# Six-legged walking robot for gait research

**Who needs it**
- A university robotics group wants a bench-top walking robot with six legs for teaching and gait experiments.
- Students must see every mechanism at work and reach every board and wire.
- One robot is wanted this year.

**What it must do**
- Walk at 0.6 m/min or more, with steps of at least 70 mm.
- Let students change the step length without raising or lowering the body.
- Walk up and down a 15° ramp without tipping.
- Step onto a 60 mm block with its body level.
- Turn; some slip of the feet is acceptable.
- Report when each foot touches the ground, at 5 N or less.
- Carry 0.5 kg of instruments on top.
- Bear 40 N on any one foot.

**Limits**
- Floor space: 650 x 600 mm, with the legs at their furthest.
- Mass: 6.5 kg at most, without instruments, so that one person can lift it.
- Supply: the group's own 24 V, 12.5 A unit, with a 5.5 x 2.5 mm barrel plug. The robot may draw 185 W.
- A stop button must cut the power of all motors. The robot must then stay standing and its controller must stay on.
- Use: sessions of about an hour, indoors and dry.

**Price and making**
- Selling price: about €8,000.
- The maker is a small workshop that machines laboratory apparatus to order.
- There is no money for moulds or dies, and one fitter assembles the robot with hand tools.

**Design reasoning**

**Feet that move in straight lines**

I start with the load on a foot. At the limit, robot and instruments weigh 7 kg, or 69 N. Walking on three feet at a time, one side stands on a single leg, which bears half: 34 N. The 40 N in the brief covers that.

The usual leg has three hinges and a foot well outboard. With the foot 100 mm out, 40 N asks 4 N m of its joints all the time it stands, and the leg folds when the stop button cuts the power. A change of step also changes the height unless all joints move together. A crank linkage is simpler, but fixes the step. So I give each leg straight motions: a carriage carries it along the body, and a vertical screw lifts the foot. Step and height are then separate commands.

The ramp asks for a third motion. With three carriages in line on each side and 80 mm of stride, the body's middle stays 30 mm inside the triangle of standing feet, measured lengthwise, at either end of the stroke. If the centre of mass lies near hip height, 148 mm, a 15° ramp shifts it by 148 x tan 15° = 40 mm, and the robot tips. A hip that pitches ±20° keeps the legs plumb and the feet under their hips. That makes 18 driven axes. I add no steering axes: unequal strides turn the robot, with the slip that the brief allows.

**Fitting three strides into one side**

Each cell is 140 mm long: 22 for the drive, 38 for the carriage and 80 for the stride. A stride of 120 would lengthen the robot by 120 mm and break the 650 mm limit.

A belt on a pulley of 10 mm radius needs 0.32 N m for the 32 N that a standing leg may push. A screw of 6 mm lead needs 32 x 6 / 2π = 31 N mm before losses, so a small 4.4:1 gearmotor and a 17:58 gear pair suffice. They run the carriage at 2300 x 17/58 / 60 x 6 = 67 mm/s unloaded, and I count on 50.

Guidance is harder, as the foot pushes far below the rods. On an upright leg, fully out, a 15 N push acts 162 mm below the lower rod. Plain bushes spread over 53.5 mm would bear 45 N each; at a friction of 0.2 they drag 18 N, more than the push itself. So two ball bushings, 29 mm apart, run on a hardened hollow steel rod. In the worst pose, with 15 N of push, they take about 6 N m, and with the direct load the harder-pressed one bears some 250 N, against a static rating of 355. The upper rod only stops the carriage rolling, so it is hollow aluminium with an acetal bush.

**Holding the lean**

Fully out, the sole is 216 mm from the hip. At 20°, 40 N asks 40 x 0.216 x sin 20° = 3.0 N m. A lone leg with 34 N that also pushes 15 N asks 5.6. I size the hip for 3.3 N m rated and 6 at the peak. The planetary gearmotor gives 1.9 N m; through 13:25 teeth that is 3.65 before losses.

At the peak the teeth press 424 N across the motor's shaft, which is rated for 450 N at 13 mm from its face. I sink the motor 3.5 mm into its plate, so the teeth work at 12.5 mm. That leaves only 6%, so the hip's torque at its current limit is to be measured before the pinion goes without an outer bearing. The acetal teeth bear about 211 / (18 x 1.25 x 0.4) = 23 MPa at the rated torque and 43 at the peak, so the peak is for moments only. Fingers could reach this mesh between carriage and leg, so a clear cover encloses it. Its front wall, 1.5 mm thick, stands in the 3.3 mm between the pinion's screw and the leg, and two M2 screws hold it to the hip's outer plate.

**A leg that stands without power**

The lift is an M6 rod in a greased bronze nut, turned by a 17:44 gear pair. Its lead angle is 3.4° and its friction angle about 8°, so it locks itself; a rack would need a brake. The price is speed: 2200 x 17/44 / 60 = 14 mm/s unloaded, 10 counted on. An acetal slider in a square mast keeps the rod from turning. A sight hole would show it only at the top of its stroke, so two slots, 3 mm wide, run down one side of the mast, above and below its clamp. They leave the mast a section modulus of 79 mm³, and the hip's peak bends it to 6000 / 79 = 76 MPa, against a yield of 170. The rod is 42CrMo4. Fully out and pitched 20°, 40 N bends its core to 40 x sin 20° x 111 / 10.7 = 142 MPa. With 34 N and a 15 N push it is 267, against a yield of some 750.

The foot slides 1.5 mm on the rod's tip and closes a 2.5 N switch. A cross pin bears the load, not the switch.

**Making one robot**

€8,000 over 18 axes leaves under €450 an axis for everything, labour included. That rules out integrated servo drives, so I use brushed gearmotors with simple bridges. It also shapes the pieces. The frame is sawn and drilled 30 x 15 tube, bolted to milled rails. Sleeves inside the tubes keep the M4 screws from crushing the 1 mm walls. Posts, bulkheads and hip plates are milled from 6 mm aluminium; carriage cheeks, deck and instrument plate are laser-cut sheet. The gear covers are milled from clear polycarbonate, and their front walls are polished, as the cutter leaves them dull. Gears are turned and hobbed from acetal bar, which needs no mould and runs dry. One side is the other turned half round, so both use the same pieces.

Mass decides the hollow rods, the pocketed rails, the waisted hip plates and the 1.2 mm deck.

**Wires that follow the legs**

Six like boards, one for each leg, stand on the open deck round a main board. Each leg's cables arch over its mast to ties on the carriage and the deck. The foot's wire is coiled to follow the 90 mm lift, and a clip on the leg's collar keeps it off the lift gear.

Comparators limit every motor to 0.33 A, so six legs draw 5.9 A, or 143 W. The logic adds 10 W. At 0.55 A the stride motors would push 80 N, but the robot would draw 184 W, and the spread of the limits could use up the last watt. A standing leg may push only 32 N, and 0.33 A gives 80 x (0.33 - 0.1) / (0.55 - 0.1) = 41 N if the motor idles at 0.1 A. The stop button drops the relays of the motor rail only.

**Putting it together**

The fitter sets finished cells into slots across the lower rail, pushes the guide rods through to line the plates up, and only then tightens the screws. Struts and crossbars close the frame, and the deck follows. Then each hip gets its gear cover, and its leg slides on the hip shaft and is held by a cross pin and one clamp screw. The instrument plate comes last. For service a leg comes off the same way, once its plug is pulled and the tie on its mast is cut.

**What the brief gets**

- Step: met, 80 mm from stop to stop, and its length doesn't change the height.
- Pace: to be tested. At full speed, lift, stride and lowering take 2.1 + 1.6 + 2.1 s for 80 mm, or 0.8 m/min, but each axis creeps over the last 5 to 11 mm before a stop.
- Ramp: to be tested. The hip's 20° covers 15°, but the grip of the soles' edges isn't known.
- Block: met; 90 mm of lift leaves 30 mm over it.
- Turning: to be tested.
- Foot contact: met. The switch closes at 2.5 N, and at a friction of 0.2 a touch on the sole's rim takes 2.5 / (1 - 0.2 x 2 x 8.25 / 10.5) = 3.6 N.
- Foot load of 40 N: met by calculation. Fully out at 20°, it takes 3.0 of the hip's 3.3 N m, and 142 MPa of the rod's 750. I wouldn't walk steadily like that, as that stress reverses in the rod's thread; the controller must bar it until the thread's fatigue life is worked out.
- Payload: met. Boards, terminal strips and windows fill the deck, so instruments have a plate of their own, 100 x 80 mm, on four posts above the main board. Its twelve 3.4 mm holes take M3 screws or ties. Between the posts, 5 N bend its 1.5 mm sheet to about 3 MPa, against 193.
- Floor space: met without the hips' brakes, about 540 x 535 mm at 20° of pitch. Room for the brakes has to come out of the 65 mm left in width, which is to be checked.
- Mass: I budgeted 4.8 kg, and the pieces add up to an estimated 5.6 without cables and brakes. That is under 6.5, to be weighed.
- Supply: to be tested. The sum is 153 W, which leaves 32 W for the spread of the current limits and for the brakes named below; whether that is enough for them is to be worked out. The stride motors' idle current is to be measured. The hip's limit must stay, as its 6 N m are barely above the 5.6 asked.
- Stop: missed for staying up. The motors lose power and the logic stays on. The lift locks, but stride and hip hold only by the drag of their gearing; on the ramp and with leaning legs this is to be tested. Drag is too little to rely on beside students, so the stride and hip motors need brakes that spring shut when their rail drops. The lead screw's nut lies 3 mm behind each hip motor, so the hips must move outward to fit theirs; how far, and what that adds to the load on the guides, is to be worked out. The brakes' mass has to share the last 0.9 kg with the cables.
- Hour-long sessions: motor heat is to be tested.
- Access: met. Boards and wires have no covers over them but the instrument plate, 40 mm above the main board, which comes off with four screws. The sliders show through the slots in their masts.
- Making: met, with no moulds or dies made for it; the leg rods' M6 thread is rolled with standard ones. Screws, clips, pins and light press fits ask only hand tools and a vice of the fitter.
- Price: not costed. Brushed motors, sawn tube and repeated pieces serve it.

Two weak spots remain, and both lean on the controller. A caught foot could overload its hip, so the stride's force is held to 32 N standing and 15 N swinging. Standing, that isn't enough: fully out, 32 N asks 32 x 0.216 = 6.9 N m of the hip, and 9.0 at 20° with 34 N on the foot, against its peak of 6. The controller must lower this limit as a leg reaches out or leans; by how much is to be worked out, for the ball bushings too. Neighbouring carriages come within 60 mm, middle to middle, so two such legs may lean toward each other by only 7° between them, which leaves 10 mm between their lift gears. Lastly, I estimate 140 MPa in the cheeks' top bars at the hip's peak, against a yield of 193; that is to be tested too.

The model that follows doesn't yet have the brakes. They hold up its release, and students shouldn't run the robot without them.

design.py (build123d, millimetres) builds the pieces and their assembly, and ends with product, the parts list, where each made piece names the folder of its shop programs. Its other words: bodies: what moves as one, the first standing still; joins: how the copies of a body hold; joints: a tree, each at 0 in the pose drawn; stops: copies that meet at the end of a range; couples: gears, screws, belts and cables; cables: drawn only; order: each copy with the way it comes from, and how far; show: about six seconds of the product at work; carries: the load of its use; yearly: how many are made in a year; spec: the ratings, loads, sizes and flows of such a product; drives: what moves each axis; tools: tool points with their payload; balances: it walks, flies, swims or balances. Part 1 of 3:

FILE: design.py
"""A six-legged walker. Each leg rides a carriage along the body, pitches about its hip and lifts its foot on a screw."""

from collections import defaultdict
from math import acos, asin, cos, degrees, pi, radians, sin, tan

from build123d import *


# Stance. X runs forward; sizes are given for the right side (-y), and the left side is the same turned half round.
LEG_Y, HIP_Z = -234, 148
LEG_X = {"right": (159, -36, -155), "left": (136, -29, -159)}
STRIDE, HIP_SWING, LIFT_UP, LIFT_DOWN, FOOT_TRAVEL = 80, 20, 22, 68, 1.5
NEIGHBOUR_PITCH = 7  # the controller's limit between two legs whose carriages are closest: it keeps their lift gears 10 apart

# Holes for screws
CLEAR = {2: 2.4, 2.5: 2.9, 3: 3.4, 4: 4.5}
PITCH = {2: 0.4, 2.5: 0.45, 3: 0.5, 4: 0.7, 6: 1, 8: 1}
SINK_D, SMALL_SINK_D, LEAD_IN, SEAT_GRIP = 6.9, 5.8, 0.3, 0.005  # fixed bearings' seats are K7

# Gears: involute
MODULE, BACKLASH, PRESSURE_ANGLE = 0.8, 0.08, 20
PINION_TEETH, WHEEL_TEETH, LIFT_TEETH = 17, 58, 44
PINION_W, WHEEL_W, HIP_GEAR_W, LIFT_GEAR_W = 12, 8, 18, 10
STRIDE_CENTRES, LIFT_CENTRES = (MODULE * (teeth + PINION_TEETH) / 2 for teeth in (WHEEL_TEETH, LIFT_TEETH))
HIP_MODULE, HIP_PRESSURE_ANGLE, HIP_TEETH, HIP_PINION_TEETH, HIP_SHIFT, HIP_CENTRES = 1.25, 25, 25, 13, 0.2, 24

# Face of the 25GA gearmotors of stride and lift
MOTOR_D, MOTOR_PILOT_D, MOTOR_HOLES, MOTOR_SHAFT_D, MOTOR_FLAT = 25, 7, 17, 4, 1.5
D_BORE, D_BORE_FLAT = 3.94, 1.47  # pressed on a flatted 4 mm shaft
SET_SCREW_D, SET_SCREW_L, PINION_SCREW_Z = 2, 4, 3
KNURL_GRIP, HUB_PLAY = 0.07, 0.02  # acetal gears are pressed on knurled metal hubs, which slide on their flatted shafts

# Face of the hip's planetary gearmotor. It is sunk into its plate, so that the teeth work 12.5 from it: 233 N across the shaft at the rated torque, 424 at the peak
HIP_HEAD_D, HIP_HEAD_L, HIP_MOTOR_D, HIP_CAN_D = 26, 12, 22, 17  # output stage with its bearings, first three stages, motor
HIP_PILOT_D, HIP_MOTOR_CIRCLE, HIP_MOTOR_SHAFT_D, HIP_MOTOR_SUNK = 14, 21, 8, 3.5
# Its spline is DIN 5480 6 x 0.5 x 10, as (diameter, half a tooth's angle) at root and tip. It leaves the pinion a rim of 1.35 tooth depths
SPLINE_TEETH, SHAFT_SPLINE, HUB_SPLINE = 10, ((4.9, 12.6), (5.9, 4.8)), ((5, 12), (6, 4.2))

# Frame
TUBE_W, TUBE_T, TUBE_WALL, TUBE_R = 30, 15, 1, 0.3
STRUT_L, STRUT_SLOPE, STRUT_AT = 120, 45, (-85, 111.5)
CROSSBAR_L, CROSSBAR_Z = 214, 101
CROSSBAR_BOLTS = [(-101, 110), (-72, 110), (-94, 92)]
SLEEVE_HOLE, SLEEVE_D, SLEEVE_BORE, SLEEVE_L = 6, 5.9, 4.2, TUBE_T - TUBE_WALL  # sleeves keep the screws from crushing the tubes
CELL, PLATE_T = 140, 6
RAIL_L, RAIL_W, RAIL_H = 3 * CELL + PLATE_T, 20, 10
LOWER_RAIL, UPPER_RAIL, RAIL_SCREWS = (-120, 77), (-47, 144), 11
RAIL_POCKET_W, RAIL_POCKET_DEPTH, RAIL_POCKET_R, RAIL_PAD, RAIL_END_PAD = 17.6, 8.8, 4.5, 4.5, 17.5
SLOT_W, SLOT_DEPTH = PLATE_T + 0.2, 1.5  # posts and bulkheads stand in slots across the rails
RAIL_THREAD, FOOT_THREAD, EDGE_THREAD = 11.5, 9, 8
LOWER_SCREW_OFFSET, UPPER_SCREW_OFFSET = 6, -6  # of the bulkheads' screws from the rails' middles
CELL_FRONTS = [RAIL_L / 2 - k * CELL for k in range(4)]

# Stride drive. Outlines are (y, z, corner radius) about the lead screw.
SCREW_AT, SCREW_D, SCREW_LEAD = (-113, 133), 6, 6
# The lower rod is hardened steel, and its ball bushings take the leg's pitch and yaw; the upper rod only keeps the carriage from rolling
GUIDE_D, LOWER_GUIDE, UPPER_GUIDE = 8, (-14, -39), (43, 6)
LOWER_GUIDE_BORE, UPPER_GUIDE_BORE, GUIDE_SCREW_D, GUIDE_WALL = 5, 6, 3, 3.5  # a set screw in each post holds the lower rod
STRIDE_MOTOR_ANGLE = -60
STRIDE_MOTOR_AT = (STRIDE_CENTRES * cos(radians(STRIDE_MOTOR_ANGLE)), STRIDE_CENTRES * sin(radians(STRIDE_MOTOR_ANGLE)))
WHEEL_GAP = 1
WHEEL_BACK = PLATE_T + WHEEL_GAP + WHEEL_W
BULKHEAD_BACK = WHEEL_BACK + WHEEL_GAP + PLATE_T
SCREW_L = CELL - BULKHEAD_BACK
SCREW_BEARING, SCREW_LIP_D, SCREW_SHOULDER_D = (4, 9, 4), 7.5, 5.4  # 684
TAIL_SEAT_L = SCREW_BEARING[2] + 0.5  # the tail bearing stands clear of its lip
BEARING_SCREWS = [(-6.7, 0), (6.7, 0)]  # their heads hold the head bearing against its lip
RING_D, RING_BORE, RING_T = 39, 20, 2
WHEEL_HOLES, WHEEL_HOLE_D, WHEEL_HOLE_CIRCLE = 8, 8, 29  # they lighten the wheel behind its ring
WHEEL_HUB_D, WHEEL_FLANGE_D, WHEEL_FLANGE_T = 9, 19, 0.8
WHEEL_NOSE_L = PLATE_T + WHEEL_GAP - SCREW_BEARING[2]
WHEEL_HUB_L = WHEEL_NOSE_L + WHEEL_W - RING_T + WHEEL_FLANGE_T
FOOT_EDGE, FOOT_SCREW = LOWER_RAIL[1] + RAIL_H / 2 - SLOT_DEPTH - SCREW_AT[1], LOWER_RAIL[0] - SCREW_AT[0]
HEAD_EDGE, HEAD_SCREW = UPPER_RAIL[1] - RAIL_H / 2 + SLOT_DEPTH - SCREW_AT[1], UPPER_RAIL[0] + UPPER_SCREW_OFFSET - SCREW_AT[0]
POST_TOP, ENCODER_SCREW, ENCODER_THREAD = 7, 9, 5
POST_SIDE = LOWER_GUIDE[0] - GUIDE_D / 2 - GUIDE_WALL
BULKHEAD_SCREW = FOOT_SCREW + LOWER_SCREW_OFFSET
BULKHEAD = [(-4.5, FOOT_EDGE, 1), (3, FOOT_EDGE, 1), (3, -39, 4), (64, -5, 3), (64, HEAD_EDGE, 1), (51, HEAD_EDGE, 4), (46, 13, 5), (-10.5, 6, 4), (-10.5, -5, 4), (-4.5, -9, 4)]
BULKHEAD_WINDOW = [(10.5, 2.5, 3.5), (10.5, -6, 4), (2.5, -9, 3.5), (2.5, -26.5, 3.5), (22, -15, 3.5), (33, -17, 3.5), (56, -4, 3.5), (38, 0, 5), (35, 6, 3.2)]
POST = [(-17, FOOT_EDGE, 1), (-2, FOOT_EDGE, 1), (1, -8, 4), (13, -3, 2), (13, POST_TOP, 1), (-7, POST_TOP, 5), (-7, -5, 4), (-5, -9, 4), (-7.5, -31.5, 4), (POST_SIDE, -32, 5), (POST_SIDE, -44, 5)]

# Carriage
CARRIAGE_L, CHEEK_GAP, SHEET_T = SCREW_L - STRIDE, 30, 1.5
BUSH_D, BUSH_SEAT_D, BUSH_BORE, BUSH_RELIEF_D, BUSH_LAND = 13, 11.5, 8.2, 8.5, 12  # the play outlasts 0.2 in the rods' spacing
BALL_BUSHING = (8, 15, 24)  # LBBR 8
# Their housing stands out of the front cheek, and at the end of the stride passes bulkhead and wheel
HOUSING_SEAT_D, HOUSING_COLLAR_D, HOUSING_COLLAR_T, HOUSING_LIP_D, HOUSING_L = 17, 19, 1.5, 13.5, CARRIAGE_L + BULKHEAD_BACK - PLATE_T - 0.5
BUSHING_SEAT_L = BALL_BUSHING[2] + LEAD_IN
CHEEK = [(-79.5, -28, 3), (-36, -28, 5), (-22.5, -50, 11), (-3, -50, 11), (0, -20, 8), (8, -11, 8), (51, -3, 7), (51, 14, 7), (20, 17, 10), (0, 17, 10), (-35, 30, 5), (-79.5, 30, 3)]
CHEEK_BAR, CHEEK_GUSSET = 7, 11  # the hip's gears push its two plates opposite ways, so the bar that joins them on top has a gusset at each end
WINDOW_OUTER, WINDOW_INNER, WINDOW_TOP = -72, -44, CHEEK[-1][1] - CHEEK_BAR
HIP_WINDOW = [(WINDOW_OUTER, -21, 4), (WINDOW_INNER, -21, 4), (WINDOW_INNER, WINDOW_TOP - CHEEK_GUSSET, 4), (WINDOW_INNER - CHEEK_GUSSET, WINDOW_TOP, 4),
              (WINDOW_OUTER + CHEEK_GUSSET, WINDOW_TOP, 4), (WINDOW_OUTER, WINDOW_TOP - CHEEK_GUSSET, 4)]
CHEEK_WINDOWS = [HIP_WINDOW, [(-35, -20, 4), (-6, -20, 3), (-6, -14, 3), (-11, -8, 3), (-11, 14, 4), (-35, 23, 4)],
                 [(19, -2, 3), (33, 1, 3), (33, 9, 3), (19, 10, 3)]]
CHEEK_SPACERS, CHEEK_SCREW_D, NUT_HOLES, MAGNET_AHEAD = [(13, 11), (-16, -25)], 7, 13, 8
CABLE_D, TIE_Y = 4, -171  # the cables are tied to the top bars of the cheeks
CHEEK_TOP = SCREW_AT[1] + CHEEK[-1][1]

# Hip
HIP_OUTER_Y, HIP_INNER_Y = -186, -156
HIP_PLATE_TOP, HIP_PLATE_BOTTOM, HIP_PLATE_SCREWS = 14, -42.5, (10.5, -39)
HIP_WAIST = [(CHEEK_GAP / 2, -17, 4), (9, -9.5, 3.5), (CHEEK_GAP / 2, -2.5, 2)]  # it lightens the plates behind the gears
HIP_BEARING, HIP_LIP_D, BACK_BEARING, BACK_LIP_D = (8, 16, 5), 14, (6, 13, 5), 11.5  # 688 and 686
HIP_HEAD_HOLE, HIP_MOTOR_HOLE = HIP_HEAD_D + 0.5, HIP_MOTOR_D + 2
HIP_RECESS_D, HIP_RECESS_DEPTH, HIP_GEAR_GAP, HIP_GEAR_WALL, GEAR_HOLE_PLAY = 24, 2, 1, 2, 0.2
HIP_GEAR_END = PLATE_T + HIP_GEAR_GAP + HIP_GEAR_W
HIP_HUB_D, HIP_HUB_L, HIP_FLANGE_D, HIP_NOSE_D, HIP_NOSE_L = 15, HIP_GEAR_GAP + HIP_GEAR_W - HIP_GEAR_WALL - 0.2, 23.6, 10.4, 0.5
HIP_FLANGE_END = HIP_GEAR_GAP + HIP_RECESS_DEPTH
# The gear cover stands on the outer plate's face; its front passes between the pinion's screw and the mast clamp
COVER_PLAY, COVER_WALL, COVER_BACK, COVER_H, COVER_FOOT, COVER_SCREWS = 1, 1.5, 0.8, 22.9, (29, 6, 3), [(-12, -34.5), (12, -34.5)]
HIP_STOP, STOP_PIN_D, STOP_PIN_L, STOP_PIN_HOLE, STOP_PIN_R, STOP_PIN_Z = HIP_SWING + 2, 3, 8, 2.98, 10.3, 0.6  # a dowel in a notch of the hub ends the swing
NOTCH_FLANK = radians(HIP_STOP) + asin(STOP_PIN_D / 2 / STOP_PIN_R)
STOP_NOTCH = [(-x, way * x * tan(NOTCH_FLANK), 1.6) for x, way in ((7.7, -1), (13, -1), (13, 1), (7.7, 1))]
HIP_SHAFT_D, HIP_SHANK_D, HIP_SHAFT_END, HIP_STUB_L, POT_HOLES = 8, 7.6, 42.5, 7, 23
HIP_BACK = HIP_OUTER_Y - HIP_INNER_Y - PLATE_T
HIP_SHAFT_BACK, HIP_SHANK_BACK = HIP_BACK - 2, HIP_BACK + PLATE_T
KEY_W, KEY_L, KEY_DEPTH, KEYWAY_TO, KEY_AT = 2, 14, 1.2, 5, 15  # DIN 6885
WHEEL_CLIP, BACK_CLIP, HIP_CLIP, NUT_CLIP = (3.8, 0.5), (5.7, 0.8), (7.6, 0.9), (9.6, 1.1)  # DIN 471 grooves for 4, 6, 8 and 10 mm

# Leg. Heights are above the sole, and +y points to the body.
MAST_W, MAST_WALL, MAST_FOOT, MAST_TOP, MAST_TAB = 10, 1, 72, 215, 24
SIGHT_SLOT_W, SIGHT_SLOTS = 3, ((87, 131), (161, 211))  # below and above the clamp
CLAMP_W, CLAMP_BACK, CLAMP_L, CLAMP_BELOW, CLAMP_H, CLAMP_SLIT = 14, 7, 25, 14, 24, 1
CLAMP_PIN_Y, CLAMP_PIN_D, CLAMP_SCREW = 12, 3, (11.5, -9)
LIFT_GEAR_Z, COLLAR_Z, COLLAR_D, COLLAR_H, COLLAR_LIP, COLLAR_SCREWS = 45, 56, 36, 10, 1, 27
NUT_BEARING, COLLAR_LIP_D = (10, 19, 5), 16  # 6800
NUT_FLANGE_D, NUT_FLANGE_T, NUT_SEAT_D, NUT_L, NUT_THREAD_L, NUT_BORE = 14, 2, 12, 26.2, 12, 7.5
LIFT_GEAR_BORE, LIFT_RECESS_D, LIFT_RECESS_DEPTH = NUT_SEAT_D - KNURL_GRIP, 28, 4
NUT_Z = LIFT_GEAR_Z - NUT_FLANGE_T
NUT_SHOULDER = COLLAR_Z + COLLAR_LIP - NUT_Z
NUT_GROOVE = NUT_SHOULDER + 2 * NUT_BEARING[2]
BLOCK_Z, BLOCK_T, BLOCK_H, COLUMN_W = COLLAR_Z + COLLAR_H, 5, 18, 15
BLOCK_SIDE = [(7, -11.5, 4), (17, -3, 3), (17, 3, 3), (7, 11, 4), (7, 16, 4), (13.5, 20, 3), (13.5, 30.5, 5)]
BLOCK = BLOCK_SIDE + [(-x, y, radius) for x, y, radius in BLOCK_SIDE[::-1]]
SOCKET_W, SOCKET_RELIEF_D, CLIP_ROOM_D, CLIP_ROOM_DEPTH, ROD_HOLE_D = 10.2, 3, 17, 3.5, 6.5
ROD_D, ROD_Z, ROD_L, PIN_D, PIN_AT = 6, 9.5, 141, 1.5, 5.5
ROD_TIP_D, ROD_TIP_L = 4.7, 12  # the plain tip passes the nut's 5 mm core
SLIDER_W, SLIDER_L, SLIDER_BORE, SLIDER_BORE_L, MAGNET_D, MAGNET_H, MAGNET_SEAT_D = 7.7, 50, 4, 11.5, 5, 8, 4.92
SLIDER_Z = MAST_FOOT + LIFT_DOWN
SLIDER_PIN, SLIDER_PIN_L, FOOT_PIN_L = ROD_Z + ROD_L - PIN_AT - SLIDER_Z, 7, 12
SPIGOT_D, SPIGOT_L = SLIDER_BORE - 0.04, ROD_Z + ROD_L - SLIDER_Z
FOOT_H, FOOT_D, FOOT_TOP_D, SOLE_T = 19, 16.5, 12, 2
FOOT_ROOM_D, FOOT_ROOM_H, FOOT_BORE, FOOT_WIRE_Z, SOLE_STEM = 9, 8.5, ROD_TIP_D + 0.1, 6.5, 2.5
FOOT_WIRE_D, GROMMET_HOLE, GROMMET_L = 1.2, 3, 3  # a rubber grommet grips the wire in the foot's wall
BARB_D, BARB_Z, BARB_W = 9.8, 1.3, 1.1
FOOT_PIN_Z, FOOT_PIN_HOLE = ROD_Z + PIN_AT + FOOT_TRAVEL / 2 - SOLE_T, PIN_D + FOOT_TRAVEL
# A clip on the collar's rim carries the foot's wire. Depths are below the collar's middle, and thicknesses from its rim
CLIP_W, CLIP_T, CLIP_GROOVE_W, CLIP_GROOVE_DEPTH = 9, 5, 1.5, 0.8
CLIP_SCREW_D, CLIP_SINK_D, CLIP_THREAD = 2, 4.7, 4.7
FINGER_W, FINGER_END, FINGER_GAP = 4, 22, 2  # its finger stands between the wire and the lift gear's teeth
TIE_NOTCH_AT, TIE_NOTCH_W, TIE_NOTCH_DEPTH = 19, 3, 0.6  # the wire is tied to it below the gear
CLIP_SIDE = [(FINGER_W / 2, -FINGER_END, 1), (FINGER_W / 2, -COLLAR_H / 2, 2), (CLIP_W / 2, -COLLAR_H / 2 + 2, 1), (CLIP_W / 2, COLLAR_H / 2, 1)]
CLIP = CLIP_SIDE + [(-x, y, radius) for x, y, radius in CLIP_SIDE[::-1]]
CLIP_BACK = (COLLAR_D ** 2 - CLIP_W ** 2) ** 0.5 / 2 - COLLAR_D / 2
CLIP_Z, CLIP_WIRE = COLLAR_Z + COLLAR_H / 2, CLIP_T - CLIP_GROOVE_DEPTH + FOOT_WIRE_D / 2
REED_L, REED_W, REED_T, REED_HOLES = 23, 10, 6, 17  # the Hall sensor has the same case
PAD_T, PAD_W, PAD_LIP, PAD_GROOVE = 4, 12, 2, MAST_W + 0.1
PAD_L = HIP_Z - CLAMP_BELOW - BLOCK_Z - BLOCK_H
PAD_POCKETS, PAD_POCKET_R, PAD_POCKET_DEPTH = [((k * REED_HOLES, 0), (12, 8)) for k in (-1, 0, 1)], 2.2, 3  # they lighten it on the mast's side
PLUG_W, PLUG_H, PLUG_T, PLUG_EAR = 10, 12, 10, 3
HALL_Z, TOP_REED_Z, TIE_Z, MOTOR_TIE_Z = BLOCK_Z + BLOCK_H + PAD_L / 2, MAST_TOP + MAST_TAB / 2, 177, 89

# Deck and electronics
VOLTS = 24
STANDOFF_L, STANDOFF_X = 30, (-116, 0, 116)
DECK_Z = UPPER_RAIL[1] + RAIL_H / 2 + STANDOFF_L
DECK_L, DECK_W, DECK_T, DECK_FLANGE, BEND_R = 380, 196, 1.2, 18, 1.5
DECK_TOP = DECK_Z + DECK_T
TAB_Y, TAB_W, TAB_H, TAB_REED = 102, 14, 28, 15
TAB_X = [front - BULKHEAD_BACK - CARRIAGE_L / 2 + MAGNET_AHEAD - back for front in CELL_FRONTS[:3] for back in (2, STRIDE - 2)]
ANCHOR_X, ANCHOR_Y, ANCHOR_HOLES, ANCHOR_HOLE_D, BUNDLE = (117, 0, -117), -93, 10, 4, (7, 6)  # each leg's cables are tied to the deck
PANEL_Y, PANEL_DOWN, PANEL_HOLE = 36, 11, 8.2  # supply jack and stop button
BOARD_T, BOARD_LIFT, BOARD_HOLE = 1.6, 5, 3.2
BOARD_TOP = DECK_TOP + BOARD_LIFT + BOARD_T
LEG_BOARD, LEG_BOARD_HOLES, BOARD_X, BOARD_PITCH = (64, 52), (56, 44), 155, 72
MAIN_BOARD, MAIN_BOARD_HOLES = (76, 70), (68, 62)
MAIN_TERMINALS = {"supply": (-32, -14, -90), "stop": (-32, 14, -90), "bus": (-4, 29, 180)}
# The instrument plate stands on posts that also hold the main board
INSTRUMENT_PLATE, INSTRUMENT_GRID, INSTRUMENT_POST_L, INSTRUMENT_STUD = (100, 80), (20, 20, 4, 3), 40, 5
INSTRUMENT_Z = BOARD_TOP + INSTRUMENT_POST_L
# Windows in one half of the deck, as middle and size; they lighten it and pass the cables
WINDOWS = [*(((BOARD_X, k * BOARD_PITCH), (46, 42 if k else 70)) for k in (-1, 0, 1)), ((42, -73), (52, 36)), ((42, 73), (52, 36)), ((56, 0), (30, 96)), ((107, 0), (26, 78))]
SINGLE_WINDOWS = [((0, 0), (58, 74)), ((102, 70), (36, 32)), ((107, -70), (26, 32)), ((-103, -70), (34, 32)), ((-87, 72), (24, 36))]
SINK_L, SINK_H, SINK_FOOT, SINK_WALL, SINK_Y = 62, 21, 10, 3, -16
BRIDGE_X, BRIDGE_LEADS, BRIDGE_H, BRIDGE_HOLE, BRIDGE_HOLE_D = (-21, 0, 21), 3, 17.5, 14.7, 3.8  # TO-220-11 on its formed leads
BRIDGE_HOLE_Z = BRIDGE_LEADS + BRIDGE_HOLE
REGULATOR_AT, TERMINAL_AT = (-6, 17), (26, 6, -90)
SMALL_TERMINAL, LARGE_TERMINAL = (3.5, 7.6, 9, 3), (5.08, 9.8, 13.8, 4)  # pitch, depth, height, height of the wire
SOCKET_AT = {"leg": (-28.5, 6.5, 90), "stride": (-22, 6.5, 90), "hip": (13, 22, 0)}
STRIP_POLES, STRIP_PITCH, STRIP_W, STRIP_BASE, STRIP_H, STRIP_HOLES, STRIP_LIFT = 6, 8, 16, 7.5, 13, 16, 8
STRIPS = [(86, -54, 90), (86, -4, 90), (76, 70, 90), (-78, -68, 90), (-78, -19, 90), (-106, 73, 90), (0, 82, 0)]

ON_BASE = (Align.CENTER, Align.CENTER, Align.MIN)


def outline(corners):
    """A face from (x, y, corner radius)."""
    with BuildSketch() as sketch:
        Polygon(*[corner[:2] for corner in corners], align=None)
        for x, y, radius in corners:
            fillet(sketch.vertices().sort_by_distance((x, y, 0))[0], radius)
    return sketch.sketch


def turned(*points):
    """The half section (radius, z) of a piece that is turned about Z."""
    with BuildSketch(Plane.XZ) as sketch:
        with BuildLine():
            Polyline(*points, close=True)
        make_face()
    return sketch.sketch


def sleeve(bore, outside, length, lead_in=LEAD_IN):
    """The half section of a ring with all four edges broken."""
    a, b, c = bore / 2, outside / 2, lead_in
    return turned((a + c, 0), (b - c, 0), (b, c), (b, length - c), (b - c, length), (a + c, length), (a, length - c), (a, c))


def flatted(diameter, flat):
    """The section of a shaft with a flat toward +X."""
    with BuildSketch() as sketch:
        Circle(diameter / 2)
        split(bisect_by=Plane.YZ.offset(flat), keep=Keep.BOTTOM)
    return sketch.sketch


def toothed(teeth, module=MODULE, shift=0, angle=PRESSURE_ANGLE):
    """The face of a spur gear, with a tooth on +X."""
    pitch_r, thickness = module * teeth / 2, module * (pi / 2 + 2 * shift * tan(radians(angle))) - BACKLASH
    base_r, tip_r, root_r = pitch_r * cos(radians(angle)), pitch_r + (1 + shift) * module, pitch_r - (1.25 - shift) * module
    involute = lambda r: tan(acos(base_r / r)) - acos(base_r / r)
    half = lambda r: thickness / (2 * pitch_r) + involute(pitch_r) - involute(max(r, base_r))
    polar = lambda r, turn: (r * cos(turn), r * sin(turn))
    step = 2 * pi / teeth
    with BuildSketch() as sketch:
        with BuildLine():
            for k in range(teeth):
                rising, falling = ([polar(r, k * step + way * half(r)) for r in (root_r, pitch_r, tip_r)] for way in (-1, 1))
                ThreePointArc(*rising)
                Line(rising[-1], falling[-1])
                ThreePointArc(*falling[::-1])
                Line(falling[0], polar(root_r, (k + 1) * step - half(root_r)))
        make_face()
    return sketch.sketch


def spline_corners(sizes):
    """The corners of a spline, with a tooth on +X; its flanks are straight"""
    tooth = [(diameter, -half) for diameter, half in sizes] + list(sizes[::-1])
    return [round_about((0, 0), diameter, SPLINE_TEETH, half)[k] for k in range(SPLINE_TEETH) for diameter, half in tooth]


def facing(origin, z=(0, 0, 1), x=None):
    """A place whose Z points along z."""
    return Plane(origin, x_dir=x, z_dir=z).location


def tap_drill_depth(size, thread):
    return thread + 4 * PITCH[size] + 0.5


def tapped(size, thread):
    """A blind tapped hole below z = 0: the thread, and the tap drill beyond it."""
    core, depth = (size - PITCH[size]) / 2, tap_drill_depth(size, thread)
    with BuildPart(mode=Mode.PRIVATE) as hole:
        revolve(turned((0, 0), (size / 2, 0), (size / 2, -thread), (core, -thread), (core, -depth), (0, -depth - 0.6 * core)), Axis.Z)
    return hole.part


def seat(diameter, depth, grip=SEAT_GRIP):
    """A seat for a bearing or a hub below z = 0, with its lead-in."""
    r = (diameter - grip) / 2
    with BuildPart(mode=Mode.PRIVATE) as hole:
        revolve(turned((0, 0), (r + LEAD_IN, 0), (r, -LEAD_IN), (r, -depth), (0, -depth)), Axis.Z)
    return hole.part


def on_strut(y, z):
    """A point of the side frame, along and across the strut."""
    point = Vector(y - STRUT_AT[0], z - STRUT_AT[1]).rotate(Axis.Z, -STRUT_SLOPE)
    return point.X, point.Y


def motor_screws(centre, angle):
    """The two screws of a gearmotor lie square to the line from gear to pinion."""
    return [(centre[0] - way * MOTOR_HOLES / 2 * sin(radians(angle)), centre[1] + way * MOTOR_HOLES / 2 * cos(radians(angle))) for way in (-1, 1)]


def round_about(centre, diameter, count, start=0):
    return [(centre[0] + diameter / 2 * cos(angle), centre[1] + diameter / 2 * sin(angle)) for k in range(count) for angle in [radians(start + 360 * k / count)]]


def on_board(x, y, angle):
    return Pos(x, y) * Rot(0, 0, angle)


def corners_of(size):
    return [(a * size[0] / 2, b * size[1] / 2) for a in (-1, 1) for b in (-1, 1)]


RAIL_ENDS = [(y + way * RAIL_SCREWS / 2, z) for y, z in (LOWER_RAIL, UPPER_RAIL) for way in (-1, 1)]
STRUT_HOLES = [on_strut(*point) for point in RAIL_ENDS + CROSSBAR_BOLTS]
STRUT_GUIDE = on_strut(SCREW_AT[0] + UPPER_GUIDE[0], SCREW_AT[1] + UPPER_GUIDE[1])
CROSSBAR_HOLES = [(way * y, z - CROSSBAR_Z) for way in (1, -1) for y, z in CROSSBAR_BOLTS]
POST_X = [front - PLATE_T / 2 for front in CELL_FRONTS]
BULKHEAD_X = [front - BULKHEAD_BACK + PLATE_T / 2 for front in CELL_FRONTS[:3]]
CHEEK_SCREWS = [(y - SCREW_AT[0], HIP_Z + z - SCREW_AT[1]) for y in (HIP_OUTER_Y - PLATE_T / 2, HIP_INNER_Y + PLATE_T / 2) for z in HIP_PLATE_SCREWS] + CHEEK_SPACERS
NUT_SCREWS = [(0, -NUT_HOLES / 2), (0, NUT_HOLES / 2)]
HIP_MOTOR_AT, LIFT_MOTOR_AT = (0, -HIP_CENTRES), (0, LIFT_CENTRES)
HIP_MOTOR_SCREWS, STOP_PIN_AT = round_about(HIP_MOTOR_AT, HIP_MOTOR_CIRCLE, 3, -90), (0, STOP_PIN_R)
WHEEL_HOLES_AT = round_about((0, 0), WHEEL_HOLE_CIRCLE, WHEEL_HOLES)
HIP_PIN_Z = HIP_OUTER_Y - LEG_Y - CLAMP_PIN_Y
MAST_HOLES = [TOP_REED_Z + way * REED_HOLES / 2 - MAST_FOOT for way in (-1, 1)]
SOCKET_RELIEFS = corners_of((SOCKET_W - 2, SOCKET_W - 2))
HALF_TURNS = [Rot(0, 0, 0), Rot(0, 0, 180)]
BOARD_PLACES = [turn * Pos(BOARD_X, k * BOARD_PITCH) for turn in HALF_TURNS for k in (-1, 0, 1)]
STRIP_PLACES = [on_board(*at) for at in STRIPS]
DECK_SCREWS = [(x, way * UPPER_RAIL[0]) for way in (1, -1) for x in STANDOFF_X]
DECK_M3 = [tuple((place * Pos(*hole)).position)[:2] for place in BOARD_PLACES for hole in corners_of(LEG_BOARD_HOLES)] + corners_of(MAIN_BOARD_HOLES)
DECK_M2 = [tuple((place * Pos(way * STRIP_HOLES / 2, 0)).position)[:2] for place in STRIP_PLACES for way in (-1, 1)]
DECK_WINDOWS = [((way * x, way * y), size) for way in (1, -1) for (x, y), size in WINDOWS] + SINGLE_WINDOWS
DECK_WINDOW_R = 5
DECK_HOLES = {CLEAR[3]: DECK_SCREWS + DECK_M3, CLEAR[2]: DECK_M2,
              ANCHOR_HOLE_D: [(side * (x + way * ANCHOR_HOLES / 2), side * ANCHOR_Y) for side in (1, -1) for x in ANCHOR_X for way in (-1, 1)]}


# ---------------------------------------------------------------- frame

def frame_tube(length, holes, inner_wall):
    """inner_wall is the side along Z that the sleeves stand on; they go in through the other."""
    with BuildPart(mode=Mode.PRIVATE) as part:
        with BuildSketch(Plane.YZ):
            RectangleRounded(TUBE_W, TUBE_T, TUBE_R)
            Rectangle(TUBE_W - 2 * TUBE_WALL, TUBE_T - 2 * TUBE_WALL, mode=Mode.SUBTRACT)
        extrude(amount=length / 2, both=True)
        with Locations(*[facing((*at, -inner_wall * TUBE_T / 2), (0, 0, -inner_wall)) for at in holes]):
            CounterBoreHole(CLEAR[4] / 2, SLEEVE_HOLE / 2, TUBE_T / 2)
    return part.part


def strut(inner_wall):
    with BuildPart() as part:
        add(frame_tube(STRUT_L, STRUT_HOLES, inner_wall))
        with Locations((*STRUT_GUIDE, inner_wall * TUBE_T / 2)):  # seat of the upper guide rod
            Cylinder(GUIDE_D / 2, TUBE_T, mode=Mode.SUBTRACT)
    return part.part


def make_head_strut():
    return strut(-1)


def make_tail_strut():
    return strut(1)


def make_crossbar():
    with BuildPart() as part:
        add(frame_tube(CROSSBAR_L, CROSSBAR_HOLES, -1))
    return part.part


def make_tube_sleeve():
    with BuildPart() as part:
        revolve(sleeve(SLEEVE_BORE, SLEEVE_D, SLEEVE_L, 0.1), Axis.Z)
    return part.part


def rail_pockets(stations):
    """Middle and length of the pockets that lighten a rail between its screws."""
    ends = [-RAIL_L / 2 + RAIL_END_PAD - RAIL_PAD, *sorted(x for x in stations if abs(x) < RAIL_L / 2 - RAIL_END_PAD + RAIL_PAD), RAIL_L / 2 - RAIL_END_PAD + RAIL_PAD]
    return [((a + b) / 2, b - a - 2 * RAIL_PAD) for a, b in zip(ends, ends[1:]) if b - a - 2 * RAIL_PAD > RAIL_POCKET_W]


def rail(holes, threads, slot_side):
    """Each of the holes lies in a slot for a post or bulkhead, on top (1) or underneath (-1)."""
    with BuildPart() as part:
        Box(RAIL_L, RAIL_W, RAIL_H)
        with Locations(*[(x, 0, slot_side * RAIL_H / 2) for x, _ in holes]):
            Box(SLOT_W, RAIL_W, 2 * SLOT_DEPTH, mode=Mode.SUBTRACT)
        with BuildSketch(Plane.XY.offset(-RAIL_H / 2)):
            for middle, length in rail_pockets([x for x, _ in holes + threads]):
                with Locations((middle, 0)):
                    RectangleRounded(length, RAIL_POCKET_W, RAIL_POCKET_R)
        extrude(amount=RAIL_POCKET_DEPTH, mode=Mode.SUBTRACT)
        for size, places in ((CLEAR[3], holes), (3, threads)):
            for place in places:
                with Locations(place):
                    Hole(size / 2)
        hole = tapped(4, RAIL_THREAD)
        with Locations(*[facing((end * RAIL_L / 2, way * RAIL_SCREWS / 2, 0), (end, 0, 0)) for end in (-1, 1) for way in (-1, 1)]):
            add(hole, mode=Mode.SUBTRACT)
    return part.part


LOWER_RAIL_HOLES = [(x, 0) for x in POST_X] + [(x, LOWER_SCREW_OFFSET) for x in BULKHEAD_X], [], 1
UPPER_RAIL_HOLES = [(x, UPPER_SCREW_OFFSET) for x in BULKHEAD_X], [(x, 0) for x in STANDOFF_X], -1


def make_lower_rail():
    return rail(*LOWER_RAIL_HOLES)


def make_upper_rail():
    return rail(*UPPER_RAIL_HOLES)


# ---------------------------------------------------------------- stride drive

def make_bulkhead():
    """Carries the upper guide rod, the stride motor on z = 0, and the lead screw's head bearing, which takes its thrust both ways."""
    with BuildPart() as part:
        extrude(outline(BULKHEAD), PLATE_T, dir=(0, 0, 1))
        extrude(outline(BULKHEAD_WINDOW), PLATE_T, dir=(0, 0, 1), mode=Mode.SUBTRACT)
        Hole(SCREW_LIP_D / 2)
        with Locations(UPPER_GUIDE):
            Hole(GUIDE_D / 2)
        with Locations(STRIDE_MOTOR_AT):
            Hole(MOTOR_PILOT_D / 2)
        with Locations(*[(*at, PLATE_T) for at in motor_screws(STRIDE_MOTOR_AT, STRIDE_MOTOR_ANGLE)]):
            CounterSinkHole(CLEAR[3] / 2, SINK_D / 2, counter_sink_angle=90)
        add(seat(*SCREW_BEARING[1:]), rotation=(180, 0, 0), mode=Mode.SUBTRACT)
        with Locations(*BEARING_SCREWS):
            Hole(3 / 2)
        hole = tapped(3, FOOT_THREAD)
        with Locations(facing((BULKHEAD_SCREW, FOOT_EDGE, PLATE_T / 2), (0, -1, 0)), facing((HEAD_SCREW, HEAD_EDGE, PLATE_T / 2), (0, 1, 0))):
            add(hole, mode=Mode.SUBTRACT)
    return part.part


def make_post():
    """Carries the lower guide rod, the encoder of one lead screw and the tail bearing of the next, which floats in its H7 bore."""
    with BuildPart() as part:
        extrude(outline(POST), PLATE_T, dir=(0, 0, 1))
        Hole(SCREW_LIP_D / 2)
        with Locations(LOWER_GUIDE):
            Hole(GUIDE_D / 2)
        with Locations(facing((*LOWER_GUIDE, PLATE_T / 2), (-1, 0, 0))):
            Cylinder(GUIDE_SCREW_D / 2, GUIDE_D, align=ON_BASE, mode=Mode.SUBTRACT)
        for hole, place in ((seat(SCREW_BEARING[1], TAIL_SEAT_L, 0), Pos(0, 0, PLATE_T)),
                            (tapped(3, FOOT_THREAD), facing((FOOT_SCREW, FOOT_EDGE, PLATE_T / 2), (0, -1, 0))),
                            (tapped(2, ENCODER_THREAD), facing((ENCODER_SCREW, POST_TOP, PLATE_T / 2), (0, 1, 0)))):
            with Locations(place):
                add(hole, mode=Mode.SUBTRACT)
    return part.part


def make_stride_wheel():
    with BuildPart() as part:
        extrude(toothed(WHEEL_TEETH), WHEEL_W)
        with BuildSketch(Plane.XY.offset(WHEEL_W)):  # seat of the magnet ring
            Circle(RING_D / 2)
        extrude(amount=-RING_T, mode=Mode.SUBTRACT)
        bore = seat(WHEEL_HUB_D, WHEEL_W - RING_T, KNURL_GRIP)
        with Locations((0, 0, WHEEL_W - RING_T)):
            add(bore, mode=Mode.SUBTRACT)
        with Locations(*WHEEL_HOLES_AT):
            Hole(WHEEL_HOLE_D / 2)
    return part.part


def make_wheel_hub():
    """Turns the lead screw by its flat, and bears on the head bearing with its nose; the wheel's seat is knurled."""
    nose, r, flange, neck = SCREW_SHOULDER_D / 2, WHEEL_HUB_D / 2, WHEEL_FLANGE_D / 2, WHEEL_HUB_L - WHEEL_FLANGE_T
    with BuildPart() as part:
        revolve(turned((0, 0), (nose, 0), (nose, WHEEL_NOSE_L), (r - LEAD_IN, WHEEL_NOSE_L), (r, WHEEL_NOSE_L + LEAD_IN), (r, neck), (flange, neck), (flange, WHEEL_HUB_L), (0, WHEEL_HUB_L)), Axis.Z)
        extrude(flatted(MOTOR_SHAFT_D + HUB_PLAY, MOTOR_FLAT + HUB_PLAY / 2), WHEEL_HUB_L, mode=Mode.SUBTRACT)
    return part.part


def make_pinion():
    """For stride and lift; its set screw sinks below the teeth."""
    with BuildPart() as part:
        extrude(toothed(PINION_TEETH), PINION_W)
        extrude(flatted(D_BORE, D_BORE_FLAT), PINION_W, mode=Mode.SUBTRACT)
        with Locations(facing((0, 0, PINION_SCREW_Z), (1, 0, 0))):
            Cylinder(SET_SCREW_D / 2, PINION_W, align=ON_BASE, mode=Mode.SUBTRACT)
    return part.part


# ---------------------------------------------------------------- carriage and hip

def make_cheek():
    with BuildPart() as part:
        extrude(outline(CHEEK), SHEET_T, dir=(0, 0, 1))
        for window in CHEEK_WINDOWS:
            extrude(outline(window), SHEET_T, dir=(0, 0, 1), mode=Mode.SUBTRACT)
        Hole(CHEEK_SCREW_D / 2)
        with Locations(LOWER_GUIDE):
            Hole(HOUSING_SEAT_D / 2)
        with Locations(UPPER_GUIDE):
            Hole(BUSH_SEAT_D / 2)
        with Locations(*CHEEK_SCREWS):
            Hole(CLEAR[3] / 2)
        with Locations(*NUT_SCREWS):
            Hole(CLEAR[2.5] / 2)
    return part.part


BUSH_SPIGOT_D, HOUSING_D = BUSH_SEAT_D - 0.04, HOUSING_SEAT_D - 0.03


def make_slide_bush():
    """It bears on the upper rod with a short land, so it can't cock. Its end stands out of the cheek as the carriage's front buffer."""
    bore, relief, spigot, body, end, shoulder = BUSH_BORE / 2, BUSH_RELIEF_D / 2, BUSH_SPIGOT_D / 2, BUSH_D / 2, CARRIAGE_L / 2, CHEEK_GAP / 2
    half = [(bore, BUSH_LAND / 2), (relief, BUSH_LAND / 2 + 0.6 * (relief - bore)), (relief, end - LEAD_IN), (relief + LEAD_IN, end), (spigot - LEAD_IN, end), (spigot, end - LEAD_IN),
            (spigot, shoulder), (body, shoulder)]
    with BuildPart() as part:
        revolve(turned(*half, *[(r, -z) for r, z in half[::-1]]), Axis.Z)
    return part.part


HOUSING_COLLARS = [(CARRIAGE_L - CHEEK_GAP) / 2, (CARRIAGE_L + CHEEK_GAP) / 2 - HOUSING_COLLAR_T]


def make_bushing_housing():
    """A ball bushing is pressed in from each end, and its two collars lie between the cheeks. Its end z = 0 is the carriage's rear stop."""
    with BuildPart() as part:
        Cylinder(HOUSING_D / 2, HOUSING_L, align=ON_BASE)
        chamfer(part.edges().filter_by(GeomType.CIRCLE), LEAD_IN)
        with Locations(*[(0, 0, z) for z in HOUSING_COLLARS]):
            Cylinder(HOUSING_COLLAR_D / 2, HOUSING_COLLAR_T, align=ON_BASE)
        Hole(HOUSING_LIP_D / 2)
        bore = seat(BALL_BUSHING[1], BUSHING_SEAT_L)
        with Locations((0, 0, HOUSING_L), facing((0, 0, 0), (0, 0, -1))):
            add(bore, mode=Mode.SUBTRACT)
    return part.part


HIP_PLATE_SIDE = [(CHEEK_GAP / 2, HIP_PLATE_BOTTOM, 1), *HIP_WAIST, (CHEEK_GAP / 2, HIP_PLATE_TOP, 1)]
HIP_PLATE = HIP_PLATE_SIDE + [(-x, y, radius) for x, y, radius in HIP_PLATE_SIDE[::-1]]


def hip_plate(bearing_size, lip):
    with BuildPart(mode=Mode.PRIVATE) as part:
        extrude(outline(HIP_PLATE), PLATE_T, dir=(0, 0, 1))
        Hole(lip / 2)
        bearing, hole = seat(*bearing_size[1:]), tapped(3, EDGE_THREAD)
        with Locations((0, 0, PLATE_T)):
            add(bearing, mode=Mode.SUBTRACT)
        with Locations(*[facing((way * CHEEK_GAP / 2, y, PLATE_T / 2), (way, 0, 0)) for way in (-1, 1) for y in HIP_PLATE_SCREWS]):
            add(hole, mode=Mode.SUBTRACT)
    return part.part


def make_hip_outer_plate():
    with BuildPart() as part:
        add(hip_plate(HIP_BEARING, HIP_LIP_D))
        with Locations(facing((*HIP_MOTOR_AT, 0), (0, 0, -1))):
            CounterBoreHole(HIP_PILOT_D / 2, HIP_HEAD_HOLE / 2, HIP_MOTOR_SUNK)
        with Locations(*[(*at, PLATE_T) for at in HIP_MOTOR_SCREWS]):
            CounterSinkHole(CLEAR[2.5] / 2, SMALL_SINK_D / 2, counter_sink_angle=90)
        with Locations(STOP_PIN_AT):
            Hole(STOP_PIN_HOLE / 2)
        with Locations(*COVER_SCREWS):
            Hole(2 / 2)
    return part.part


def make_hip_inner_plate():
    with BuildPart() as part:
        add(hip_plate(BACK_BEARING, BACK_LIP_D))
        with Locations(HIP_MOTOR_AT):
            Hole(HIP_MOTOR_HOLE / 2)
        with GridLocations(POT_HOLES, 0, 2, 1):
            Hole(2 / 2)
    return part.part


def make_hip_shaft():
    """z = 0 lies on the back of the outer plate. It steps down from there, so each bearing meets only its own journal; the stub turns the potentiometer."""
    r, shank, back, stub, tip = HIP_SHAFT_D / 2, HIP_SHANK_D / 2, BACK_BEARING[0] / 2, MOTOR_SHAFT_D / 2, HIP_SHAFT_BACK - HIP_STUB_L
    groove = lambda rim, clip, z: ((rim, z), (clip[0] / 2, z), (clip[0] / 2, z + clip[1]), (rim, z + clip[1]))
    with BuildPart() as part:
        revolve(turned((0, tip), (stub - LEAD_IN, tip), (stub, tip + LEAD_IN), (stub, HIP_SHAFT_BACK), (back - LEAD_IN, HIP_SHAFT_BACK), (back, HIP_SHAFT_BACK + LEAD_IN),
                       *groove(back, BACK_CLIP, HIP_BACK - BACK_CLIP[1]), (back, HIP_SHANK_BACK), (shank, HIP_SHANK_BACK + shank - back), (shank, 0), (r, 0.5),
                       *groove(r, HIP_CLIP, HIP_GEAR_END), (r, HIP_SHAFT_END - 0.5), (r - 0.5, HIP_SHAFT_END), (0, HIP_SHAFT_END)), Axis.Z)
        with Locations((MOTOR_FLAT, 0, HIP_SHAFT_BACK - 0.5)):
            Box(stub, 2 * stub, HIP_STUB_L, align=(Align.MIN, Align.CENTER, Align.MAX), mode=Mode.SUBTRACT)
        with BuildSketch(Plane.YZ.offset(r - KEY_DEPTH)):
            with Locations((0, KEY_AT)):
                SlotOverall(KEY_L, KEY_W, rotation=90)
        extrude(amount=KEY_W, mode=Mode.SUBTRACT)
        with Locations(facing((0, 0, HIP_PIN_Z), (0, 1, 0))):
            Hole(CLAMP_PIN_D / 2)
    return part.part


def make_hip_pinion():
    """It slides on the motor's spline, whose flanks bear 20 MPa at the peak; a screw in the shaft's end keeps it on."""
    mouth = HUB_SPLINE[1][0] / 2 + LEAD_IN
    with BuildPart() as part:
        extrude(toothed(HIP_PINION_TEETH, HIP_MODULE, HIP_SHIFT, HIP_PRESSURE_ANGLE), HIP_GEAR_W)
        with BuildSketch():
            Polygon(*spline_corners(HUB_SPLINE), align=None)
        extrude(amount=HIP_GEAR_W, mode=Mode.SUBTRACT)
        Cone(mouth, 0, mouth, align=ON_BASE, mode=Mode.SUBTRACT)
    return part.part


def make_hip_gear():
    with BuildPart() as part:
        extrude(toothed(HIP_TEETH, HIP_MODULE, angle=HIP_PRESSURE_ANGLE), HIP_GEAR_W)
        Hole((HIP_SHAFT_D + GEAR_HOLE_PLAY) / 2)
        Cylinder(HIP_RECESS_D / 2, HIP_RECESS_DEPTH, align=ON_BASE, mode=Mode.SUBTRACT)
        bore = seat(HIP_HUB_D, HIP_GEAR_W - HIP_RECESS_DEPTH - HIP_GEAR_WALL, KNURL_GRIP)
        with Locations(facing((0, 0, HIP_RECESS_DEPTH), (0, 0, -1))):
            add(bore, mode=Mode.SUBTRACT)
    return part.part


def make_hip_hub():
    """Keyed to the hip shaft, and knurled for the gear. Its nose bears on the outer bearing, and the notch in its flange meets the stop pin."""
    bore, nose, flange, r = HIP_SHAFT_D / 2, HIP_NOSE_D / 2, HIP_FLANGE_D / 2, HIP_HUB_D / 2
    with BuildPart() as part:
        revolve(turned((bore + LEAD_IN, 0), (nose, 0), (nose, HIP_NOSE_L), (flange, HIP_NOSE_L), (flange, HIP_FLANGE_END), (r, HIP_FLANGE_END),
                       (r, HIP_HUB_L - LEAD_IN), (r - LEAD_IN, HIP_HUB_L), (bore, HIP_HUB_L), (bore, LEAD_IN)), Axis.Z)
        Box(KEYWAY_TO, KEY_W, HIP_HUB_L, align=(Align.MIN, Align.CENTER, Align.MIN), mode=Mode.SUBTRACT)
        extrude(outline(STOP_NOTCH), HIP_FLANGE_END, dir=(0, 0, 1), mode=Mode.SUBTRACT)
    return part.part


def gear_room(gap):
    """The outline of the hip's two gears, with a gap round their tips."""
    with BuildSketch() as sketch:
        Circle(HIP_MODULE * (HIP_TEETH / 2 + 1) + gap)
        with Locations(HIP_MOTOR_AT):
            Circle(HIP_MODULE * (HIP_PINION_TEETH / 2 + 1 + HIP_SHIFT) + gap)
    return sketch.sketch


def make_gear_cover():
    """Clear, so the gears stay in sight. Its foot is screwed to the outer plate, z = 0, below the pinion."""
    with BuildPart() as part:
        extrude(Pos(0, 0, COVER_BACK) * gear_room(COVER_PLAY + COVER_WALL), COVER_H - COVER_BACK, dir=(0, 0, 1))
        with BuildSketch():
            with Locations((0, COVER_SCREWS[0][1])):
                Rectangle(*COVER_FOOT[:2])
        extrude(amount=COVER_FOOT[2])
        extrude(gear_room(COVER_PLAY), COVER_H - COVER_WALL, dir=(0, 0, 1), mode=Mode.SUBTRACT)
        Hole((HIP_SHAFT_D + 1) / 2)
        with Locations(*COVER_SCREWS):
            Hole(CLEAR[2] / 2)
    return part.part


# ---------------------------------------------------------------- leg

def make_mast_clamp():
    """Stands on the sensor pad and is bonded to the mast; a screw across the slit grips the hip shaft, and a cross pin carries the torque."""
    front = CLAMP_L - CLAMP_BACK
    with BuildPart() as part:
        with BuildSketch(Plane.XY.offset(-CLAMP_BELOW)):
            with Locations((0, front - CLAMP_L / 2)):
                Rectangle(CLAMP_W, CLAMP_L)
            Rectangle(SOCKET_W, SOCKET_W, mode=Mode.SUBTRACT)
            Rectangle(CLAMP_SLIT, front, align=(Align.CENTER, Align.MIN), mode=Mode.SUBTRACT)
        extrude(amount=CLAMP_H)
        with Locations(facing((0, front, 0), (0, 1, 0))):
            CounterSinkHole(HIP_SHAFT_D / 2, HIP_SHAFT_D / 2 + LEAD_IN, front, counter_sink_angle=90)
        with Locations(facing((0, CLAMP_PIN_Y, 0), (1, 0, 0))):
            Hole(CLAMP_PIN_D / 2)
        with Locations(facing((CLAMP_W / 2, *CLAMP_SCREW), (1, 0, 0))):
            CounterBoreHole(3 / 2, CLEAR[3] / 2, CLAMP_W / 2)
    return part.part


def make_mast():
    """A square tube; its outer wall runs on as a tab for the top sensor."""
    tube = MAST_TOP - MAST_FOOT
    with BuildPart() as part:
        with BuildSketch():
            RectangleRounded(MAST_W, MAST_W, TUBE_R)
            Rectangle(MAST_W - 2 * MAST_WALL, MAST_W - 2 * MAST_WALL, mode=Mode.SUBTRACT)
        extrude(amount=tube + MAST_TAB)
        with Locations((0, MAST_WALL, tube)):
            Box(MAST_W, MAST_W, MAST_TAB, align=ON_BASE, mode=Mode.SUBTRACT)
        with Locations(*[facing((0, -MAST_W / 2, z), (0, -1, 0)) for z in MAST_HOLES]):
            Hole(CLEAR[2] / 2, 2 * MAST_WALL)
        with BuildSketch(Plane.YZ.offset(MAST_W / 2)):  # the slots show the slider over its whole stroke
            for low, high in SIGHT_SLOTS:
                with Locations((0, (low + high) / 2 - MAST_FOOT)):
                    SlotOverall(high - low, SIGHT_SLOT_W, rotation=90)
        extrude(amount=-2 * MAST_WALL, mode=Mode.SUBTRACT)
    return part.part


def make_sensor_pad():
    """A channel on the mast, threaded for the Hall sensor and the plug. It stands between leg block and mast clamp, so it sets the leg's length and bears its load."""
    with BuildPart() as part:
        with BuildSketch(Plane.YZ):
            with Locations((0, -PAD_LIP)):
                Rectangle(PAD_W, PAD_LIP + PAD_T, align=(Align.CENTER, Align.MIN))
            Rectangle(PAD_GROOVE, PAD_LIP, align=(Align.CENTER, Align.MAX), mode=Mode.SUBTRACT)
        extrude(amount=PAD_L / 2, both=True)
        with BuildSketch():
            for at, size in PAD_POCKETS:
                with Locations(at):
                    RectangleRounded(*size, PAD_POCKET_R)
        extrude(amount=PAD_POCKET_DEPTH, mode=Mode.SUBTRACT)
        with GridLocations(REED_HOLES, 0, 2, 1):
            Hole(2 / 2)
    return part.part

def make_leg_block():
    """Socket for the mast and shelf for the lift motor; the nut's upper bearing centres it on the collar."""
    with BuildPart() as part:
        extrude(outline(BLOCK), BLOCK_T, dir=(0, 0, 1))
        with BuildSketch():
            RectangleRounded(COLUMN_W, COLUMN_W, 1)
        extrude(amount=BLOCK_H)
        with BuildSketch(Plane.XY.offset(MAST_FOOT - BLOCK_Z)):
            Rectangle(SOCKET_W, SOCKET_W)
            with Locations(*SOCKET_RELIEFS):
                Circle(SOCKET_RELIEF_D / 2)
        extrude(amount=BLOCK_H, mode=Mode.SUBTRACT)
        Hole(ROD_HOLE_D / 2)
        Cylinder(CLIP_ROOM_D / 2, CLIP_ROOM_DEPTH, align=ON_BASE, mode=Mode.SUBTRACT)
        add(seat(NUT_BEARING[1], COLLAR_LIP), rotation=(180, 0, 0), mode=Mode.SUBTRACT)
        with GridLocations(COLLAR_SCREWS, 0, 2, 1):
            Hole(CLEAR[3] / 2)
        with Locations(LIFT_MOTOR_AT):
            Hole(MOTOR_PILOT_D / 2)
        with Locations(*[facing((*at, 0), (0, 0, -1)) for at in motor_screws(LIFT_MOTOR_AT, 90)]):
            CounterSinkHole(CLEAR[3] / 2, SINK_D / 2, counter_sink_angle=90)
    return part.part


def make_collar():
    with BuildPart() as part:
        revolve(sleeve(COLLAR_LIP_D, COLLAR_D, COLLAR_H), Axis.Z)
        bearing = seat(NUT_BEARING[1], COLLAR_H - COLLAR_LIP)
        with Locations((0, 0, COLLAR_H)):
            add(bearing, mode=Mode.SUBTRACT)
        with GridLocations(COLLAR_SCREWS, 0, 2, 1):
            Hole(3 / 2)
        hole = tapped(CLIP_SCREW_D, CLIP_THREAD)
        with Locations(facing((0, -COLLAR_D / 2, COLLAR_H / 2), (0, -1, 0))):
            add(hole, mode=Mode.SUBTRACT)
    return part.part


def make_wire_clip():
    """Its hollow back sits on the collar's rim, z = 0. The foot's wire lies in its groove, over the sunk head of its screw."""
    with BuildPart() as part:
        extrude(Pos(0, 0, CLIP_BACK) * outline(CLIP), CLIP_T - CLIP_BACK, dir=(0, 0, 1))
        with Locations(facing((0, 0, -COLLAR_D / 2), (0, 1, 0))):
            Cylinder(COLLAR_D / 2, 2 * COLLAR_H, mode=Mode.SUBTRACT)
        with Locations((0, -COLLAR_H / 2, FINGER_GAP)):
            Box(CLIP_W, FINGER_END, CLIP_T, align=(Align.CENTER, Align.MAX, Align.MAX), mode=Mode.SUBTRACT)
        with Locations((0, -TIE_NOTCH_AT, FINGER_GAP)):
            Box(CLIP_W, TIE_NOTCH_W, 2 * TIE_NOTCH_DEPTH, mode=Mode.SUBTRACT)
        with Locations((0, 0, CLIP_T)):
            Box(CLIP_GROOVE_W, 2 * FINGER_END, 2 * CLIP_GROOVE_DEPTH, mode=Mode.SUBTRACT)
            CounterSinkHole(CLEAR[CLIP_SCREW_D] / 2, CLIP_SINK_D / 2 + CLIP_GROOVE_DEPTH, counter_sink_angle=90)
    return part.part


def make_lift_nut():
    """M6 in its lower half, greased; the gear's seat is knurled."""
    flange, gear, journal, groove = NUT_FLANGE_D / 2, NUT_SEAT_D / 2, NUT_BEARING[0] / 2, NUT_CLIP[0] / 2
    with BuildPart() as part:
        revolve(turned((ROD_D / 2, 0), (flange - LEAD_IN, 0), (flange, LEAD_IN), (flange, NUT_FLANGE_T), (gear, NUT_FLANGE_T), (gear, NUT_SHOULDER - LEAD_IN), (gear - LEAD_IN, NUT_SHOULDER),
                       (journal, NUT_SHOULDER), (journal, NUT_GROOVE), (groove, NUT_GROOVE), (groove, NUT_GROOVE + NUT_CLIP[1]), (journal, NUT_GROOVE + NUT_CLIP[1]),
                       (journal, NUT_L - LEAD_IN), (journal - LEAD_IN, NUT_L), (NUT_BORE / 2, NUT_L), (NUT_BORE / 2, NUT_THREAD_L), (ROD_D / 2, NUT_THREAD_L)), Axis.Z)
    return part.part


def make_lift_gear():
    with BuildPart() as part:
        extrude(toothed(LIFT_TEETH), LIFT_GEAR_W)
        with Locations(facing((0, 0, 0), (0, 0, -1))):
            CounterSinkHole(LIFT_GEAR_BORE / 2, LIFT_GEAR_BORE / 2 + LEAD_IN, counter_sink_angle=90)
        with Locations((0, 0, LIFT_GEAR_W)):
            Hole(LIFT_RECESS_D / 2, LIFT_RECESS_DEPTH)
    return part.part


def make_leg_rod():
    """M6, rolled on 5.3 bar that is sold tempered to 30 HRC. Its plain tip guides the foot, and the slider sits on its spigot."""
    r, tip, spigot, shoulder = ROD_D / 2, ROD_TIP_D / 2, SPIGOT_D / 2, ROD_L - SPIGOT_L
    with BuildPart() as part:
        revolve(turned((0, 0), (tip - LEAD_IN, 0), (tip, LEAD_IN), (tip, ROD_TIP_L), (r, ROD_TIP_L + r - tip), (r, shoulder), (spigot, shoulder), (spigot, ROD_L - LEAD_IN),
                       (spigot - LEAD_IN, ROD_L), (0, ROD_L)), Axis.Z)
        with Locations(*[facing((0, 0, z), (1, 0, 0)) for z in (PIN_AT, ROD_L - PIN_AT)]):
            Hole(PIN_D / 2)
    return part.part


def make_slider():
    """Keeps the rod from turning in the mast, and carries the magnet for both end sensors."""
    bore = SLIDER_BORE / 2
    with BuildPart() as part:
        Box(SLIDER_W, SLIDER_W, SLIDER_L, align=ON_BASE)
        revolve(turned((0, 0), (bore + LEAD_IN, 0), (bore, LEAD_IN), (bore, SLIDER_BORE_L), (0, SLIDER_BORE_L + 0.6 * bore)), Axis.Z, mode=Mode.SUBTRACT)
        with Locations((0, 0, SLIDER_L)):
            Hole(MAGNET_SEAT_D / 2, MAGNET_H)
        with Locations(facing((0, 0, SLIDER_PIN), (1, 0, 0))):
            Hole(PIN_D / 2)
    return part.part


def make_foot():
    room, bore = FOOT_ROOM_D / 2, FOOT_BORE / 2
    with BuildPart() as part:
        revolve(turned((room + LEAD_IN, 0), (FOOT_D / 2, 0), (FOOT_TOP_D / 2, FOOT_H), (bore + LEAD_IN, FOOT_H), (bore, FOOT_H - LEAD_IN), (bore, FOOT_ROOM_H), (room, FOOT_ROOM_H), (room, LEAD_IN)), Axis.Z)
        with Locations((0, 0, BARB_Z)):
            Cylinder(BARB_D / 2, BARB_W, align=ON_BASE, mode=Mode.SUBTRACT)
        with Locations(facing((0, 0, FOOT_PIN_Z), (1, 0, 0))):  # the cross pin's play is the foot's travel
            Hole(FOOT_PIN_HOLE / 2)
        with Locations(facing((0, 0, FOOT_WIRE_Z), (0, -1, 0))):
            Cylinder(GROMMET_HOLE / 2, FOOT_D, align=ON_BASE, mode=Mode.SUBTRACT)
    return part.part


# ---------------------------------------------------------------- deck and boards

def bent_edge(start, outside, height):
    """The section (out, z) of the deck from start to an edge that is bent down."""
    with BuildSketch() as sketch:
        Polygon((start, 0), (outside - DECK_T, 0), (outside - DECK_T, DECK_T - height), (outside, DECK_T - height), (outside, DECK_T), (start, DECK_T), align=None)
        fillet(sketch.vertices().sort_by_distance((outside - DECK_T, 0, 0))[0], BEND_R)
        fillet(sketch.vertices().sort_by_distance((outside, DECK_T, 0))[0], BEND_R + DECK_T)
    return sketch.sketch
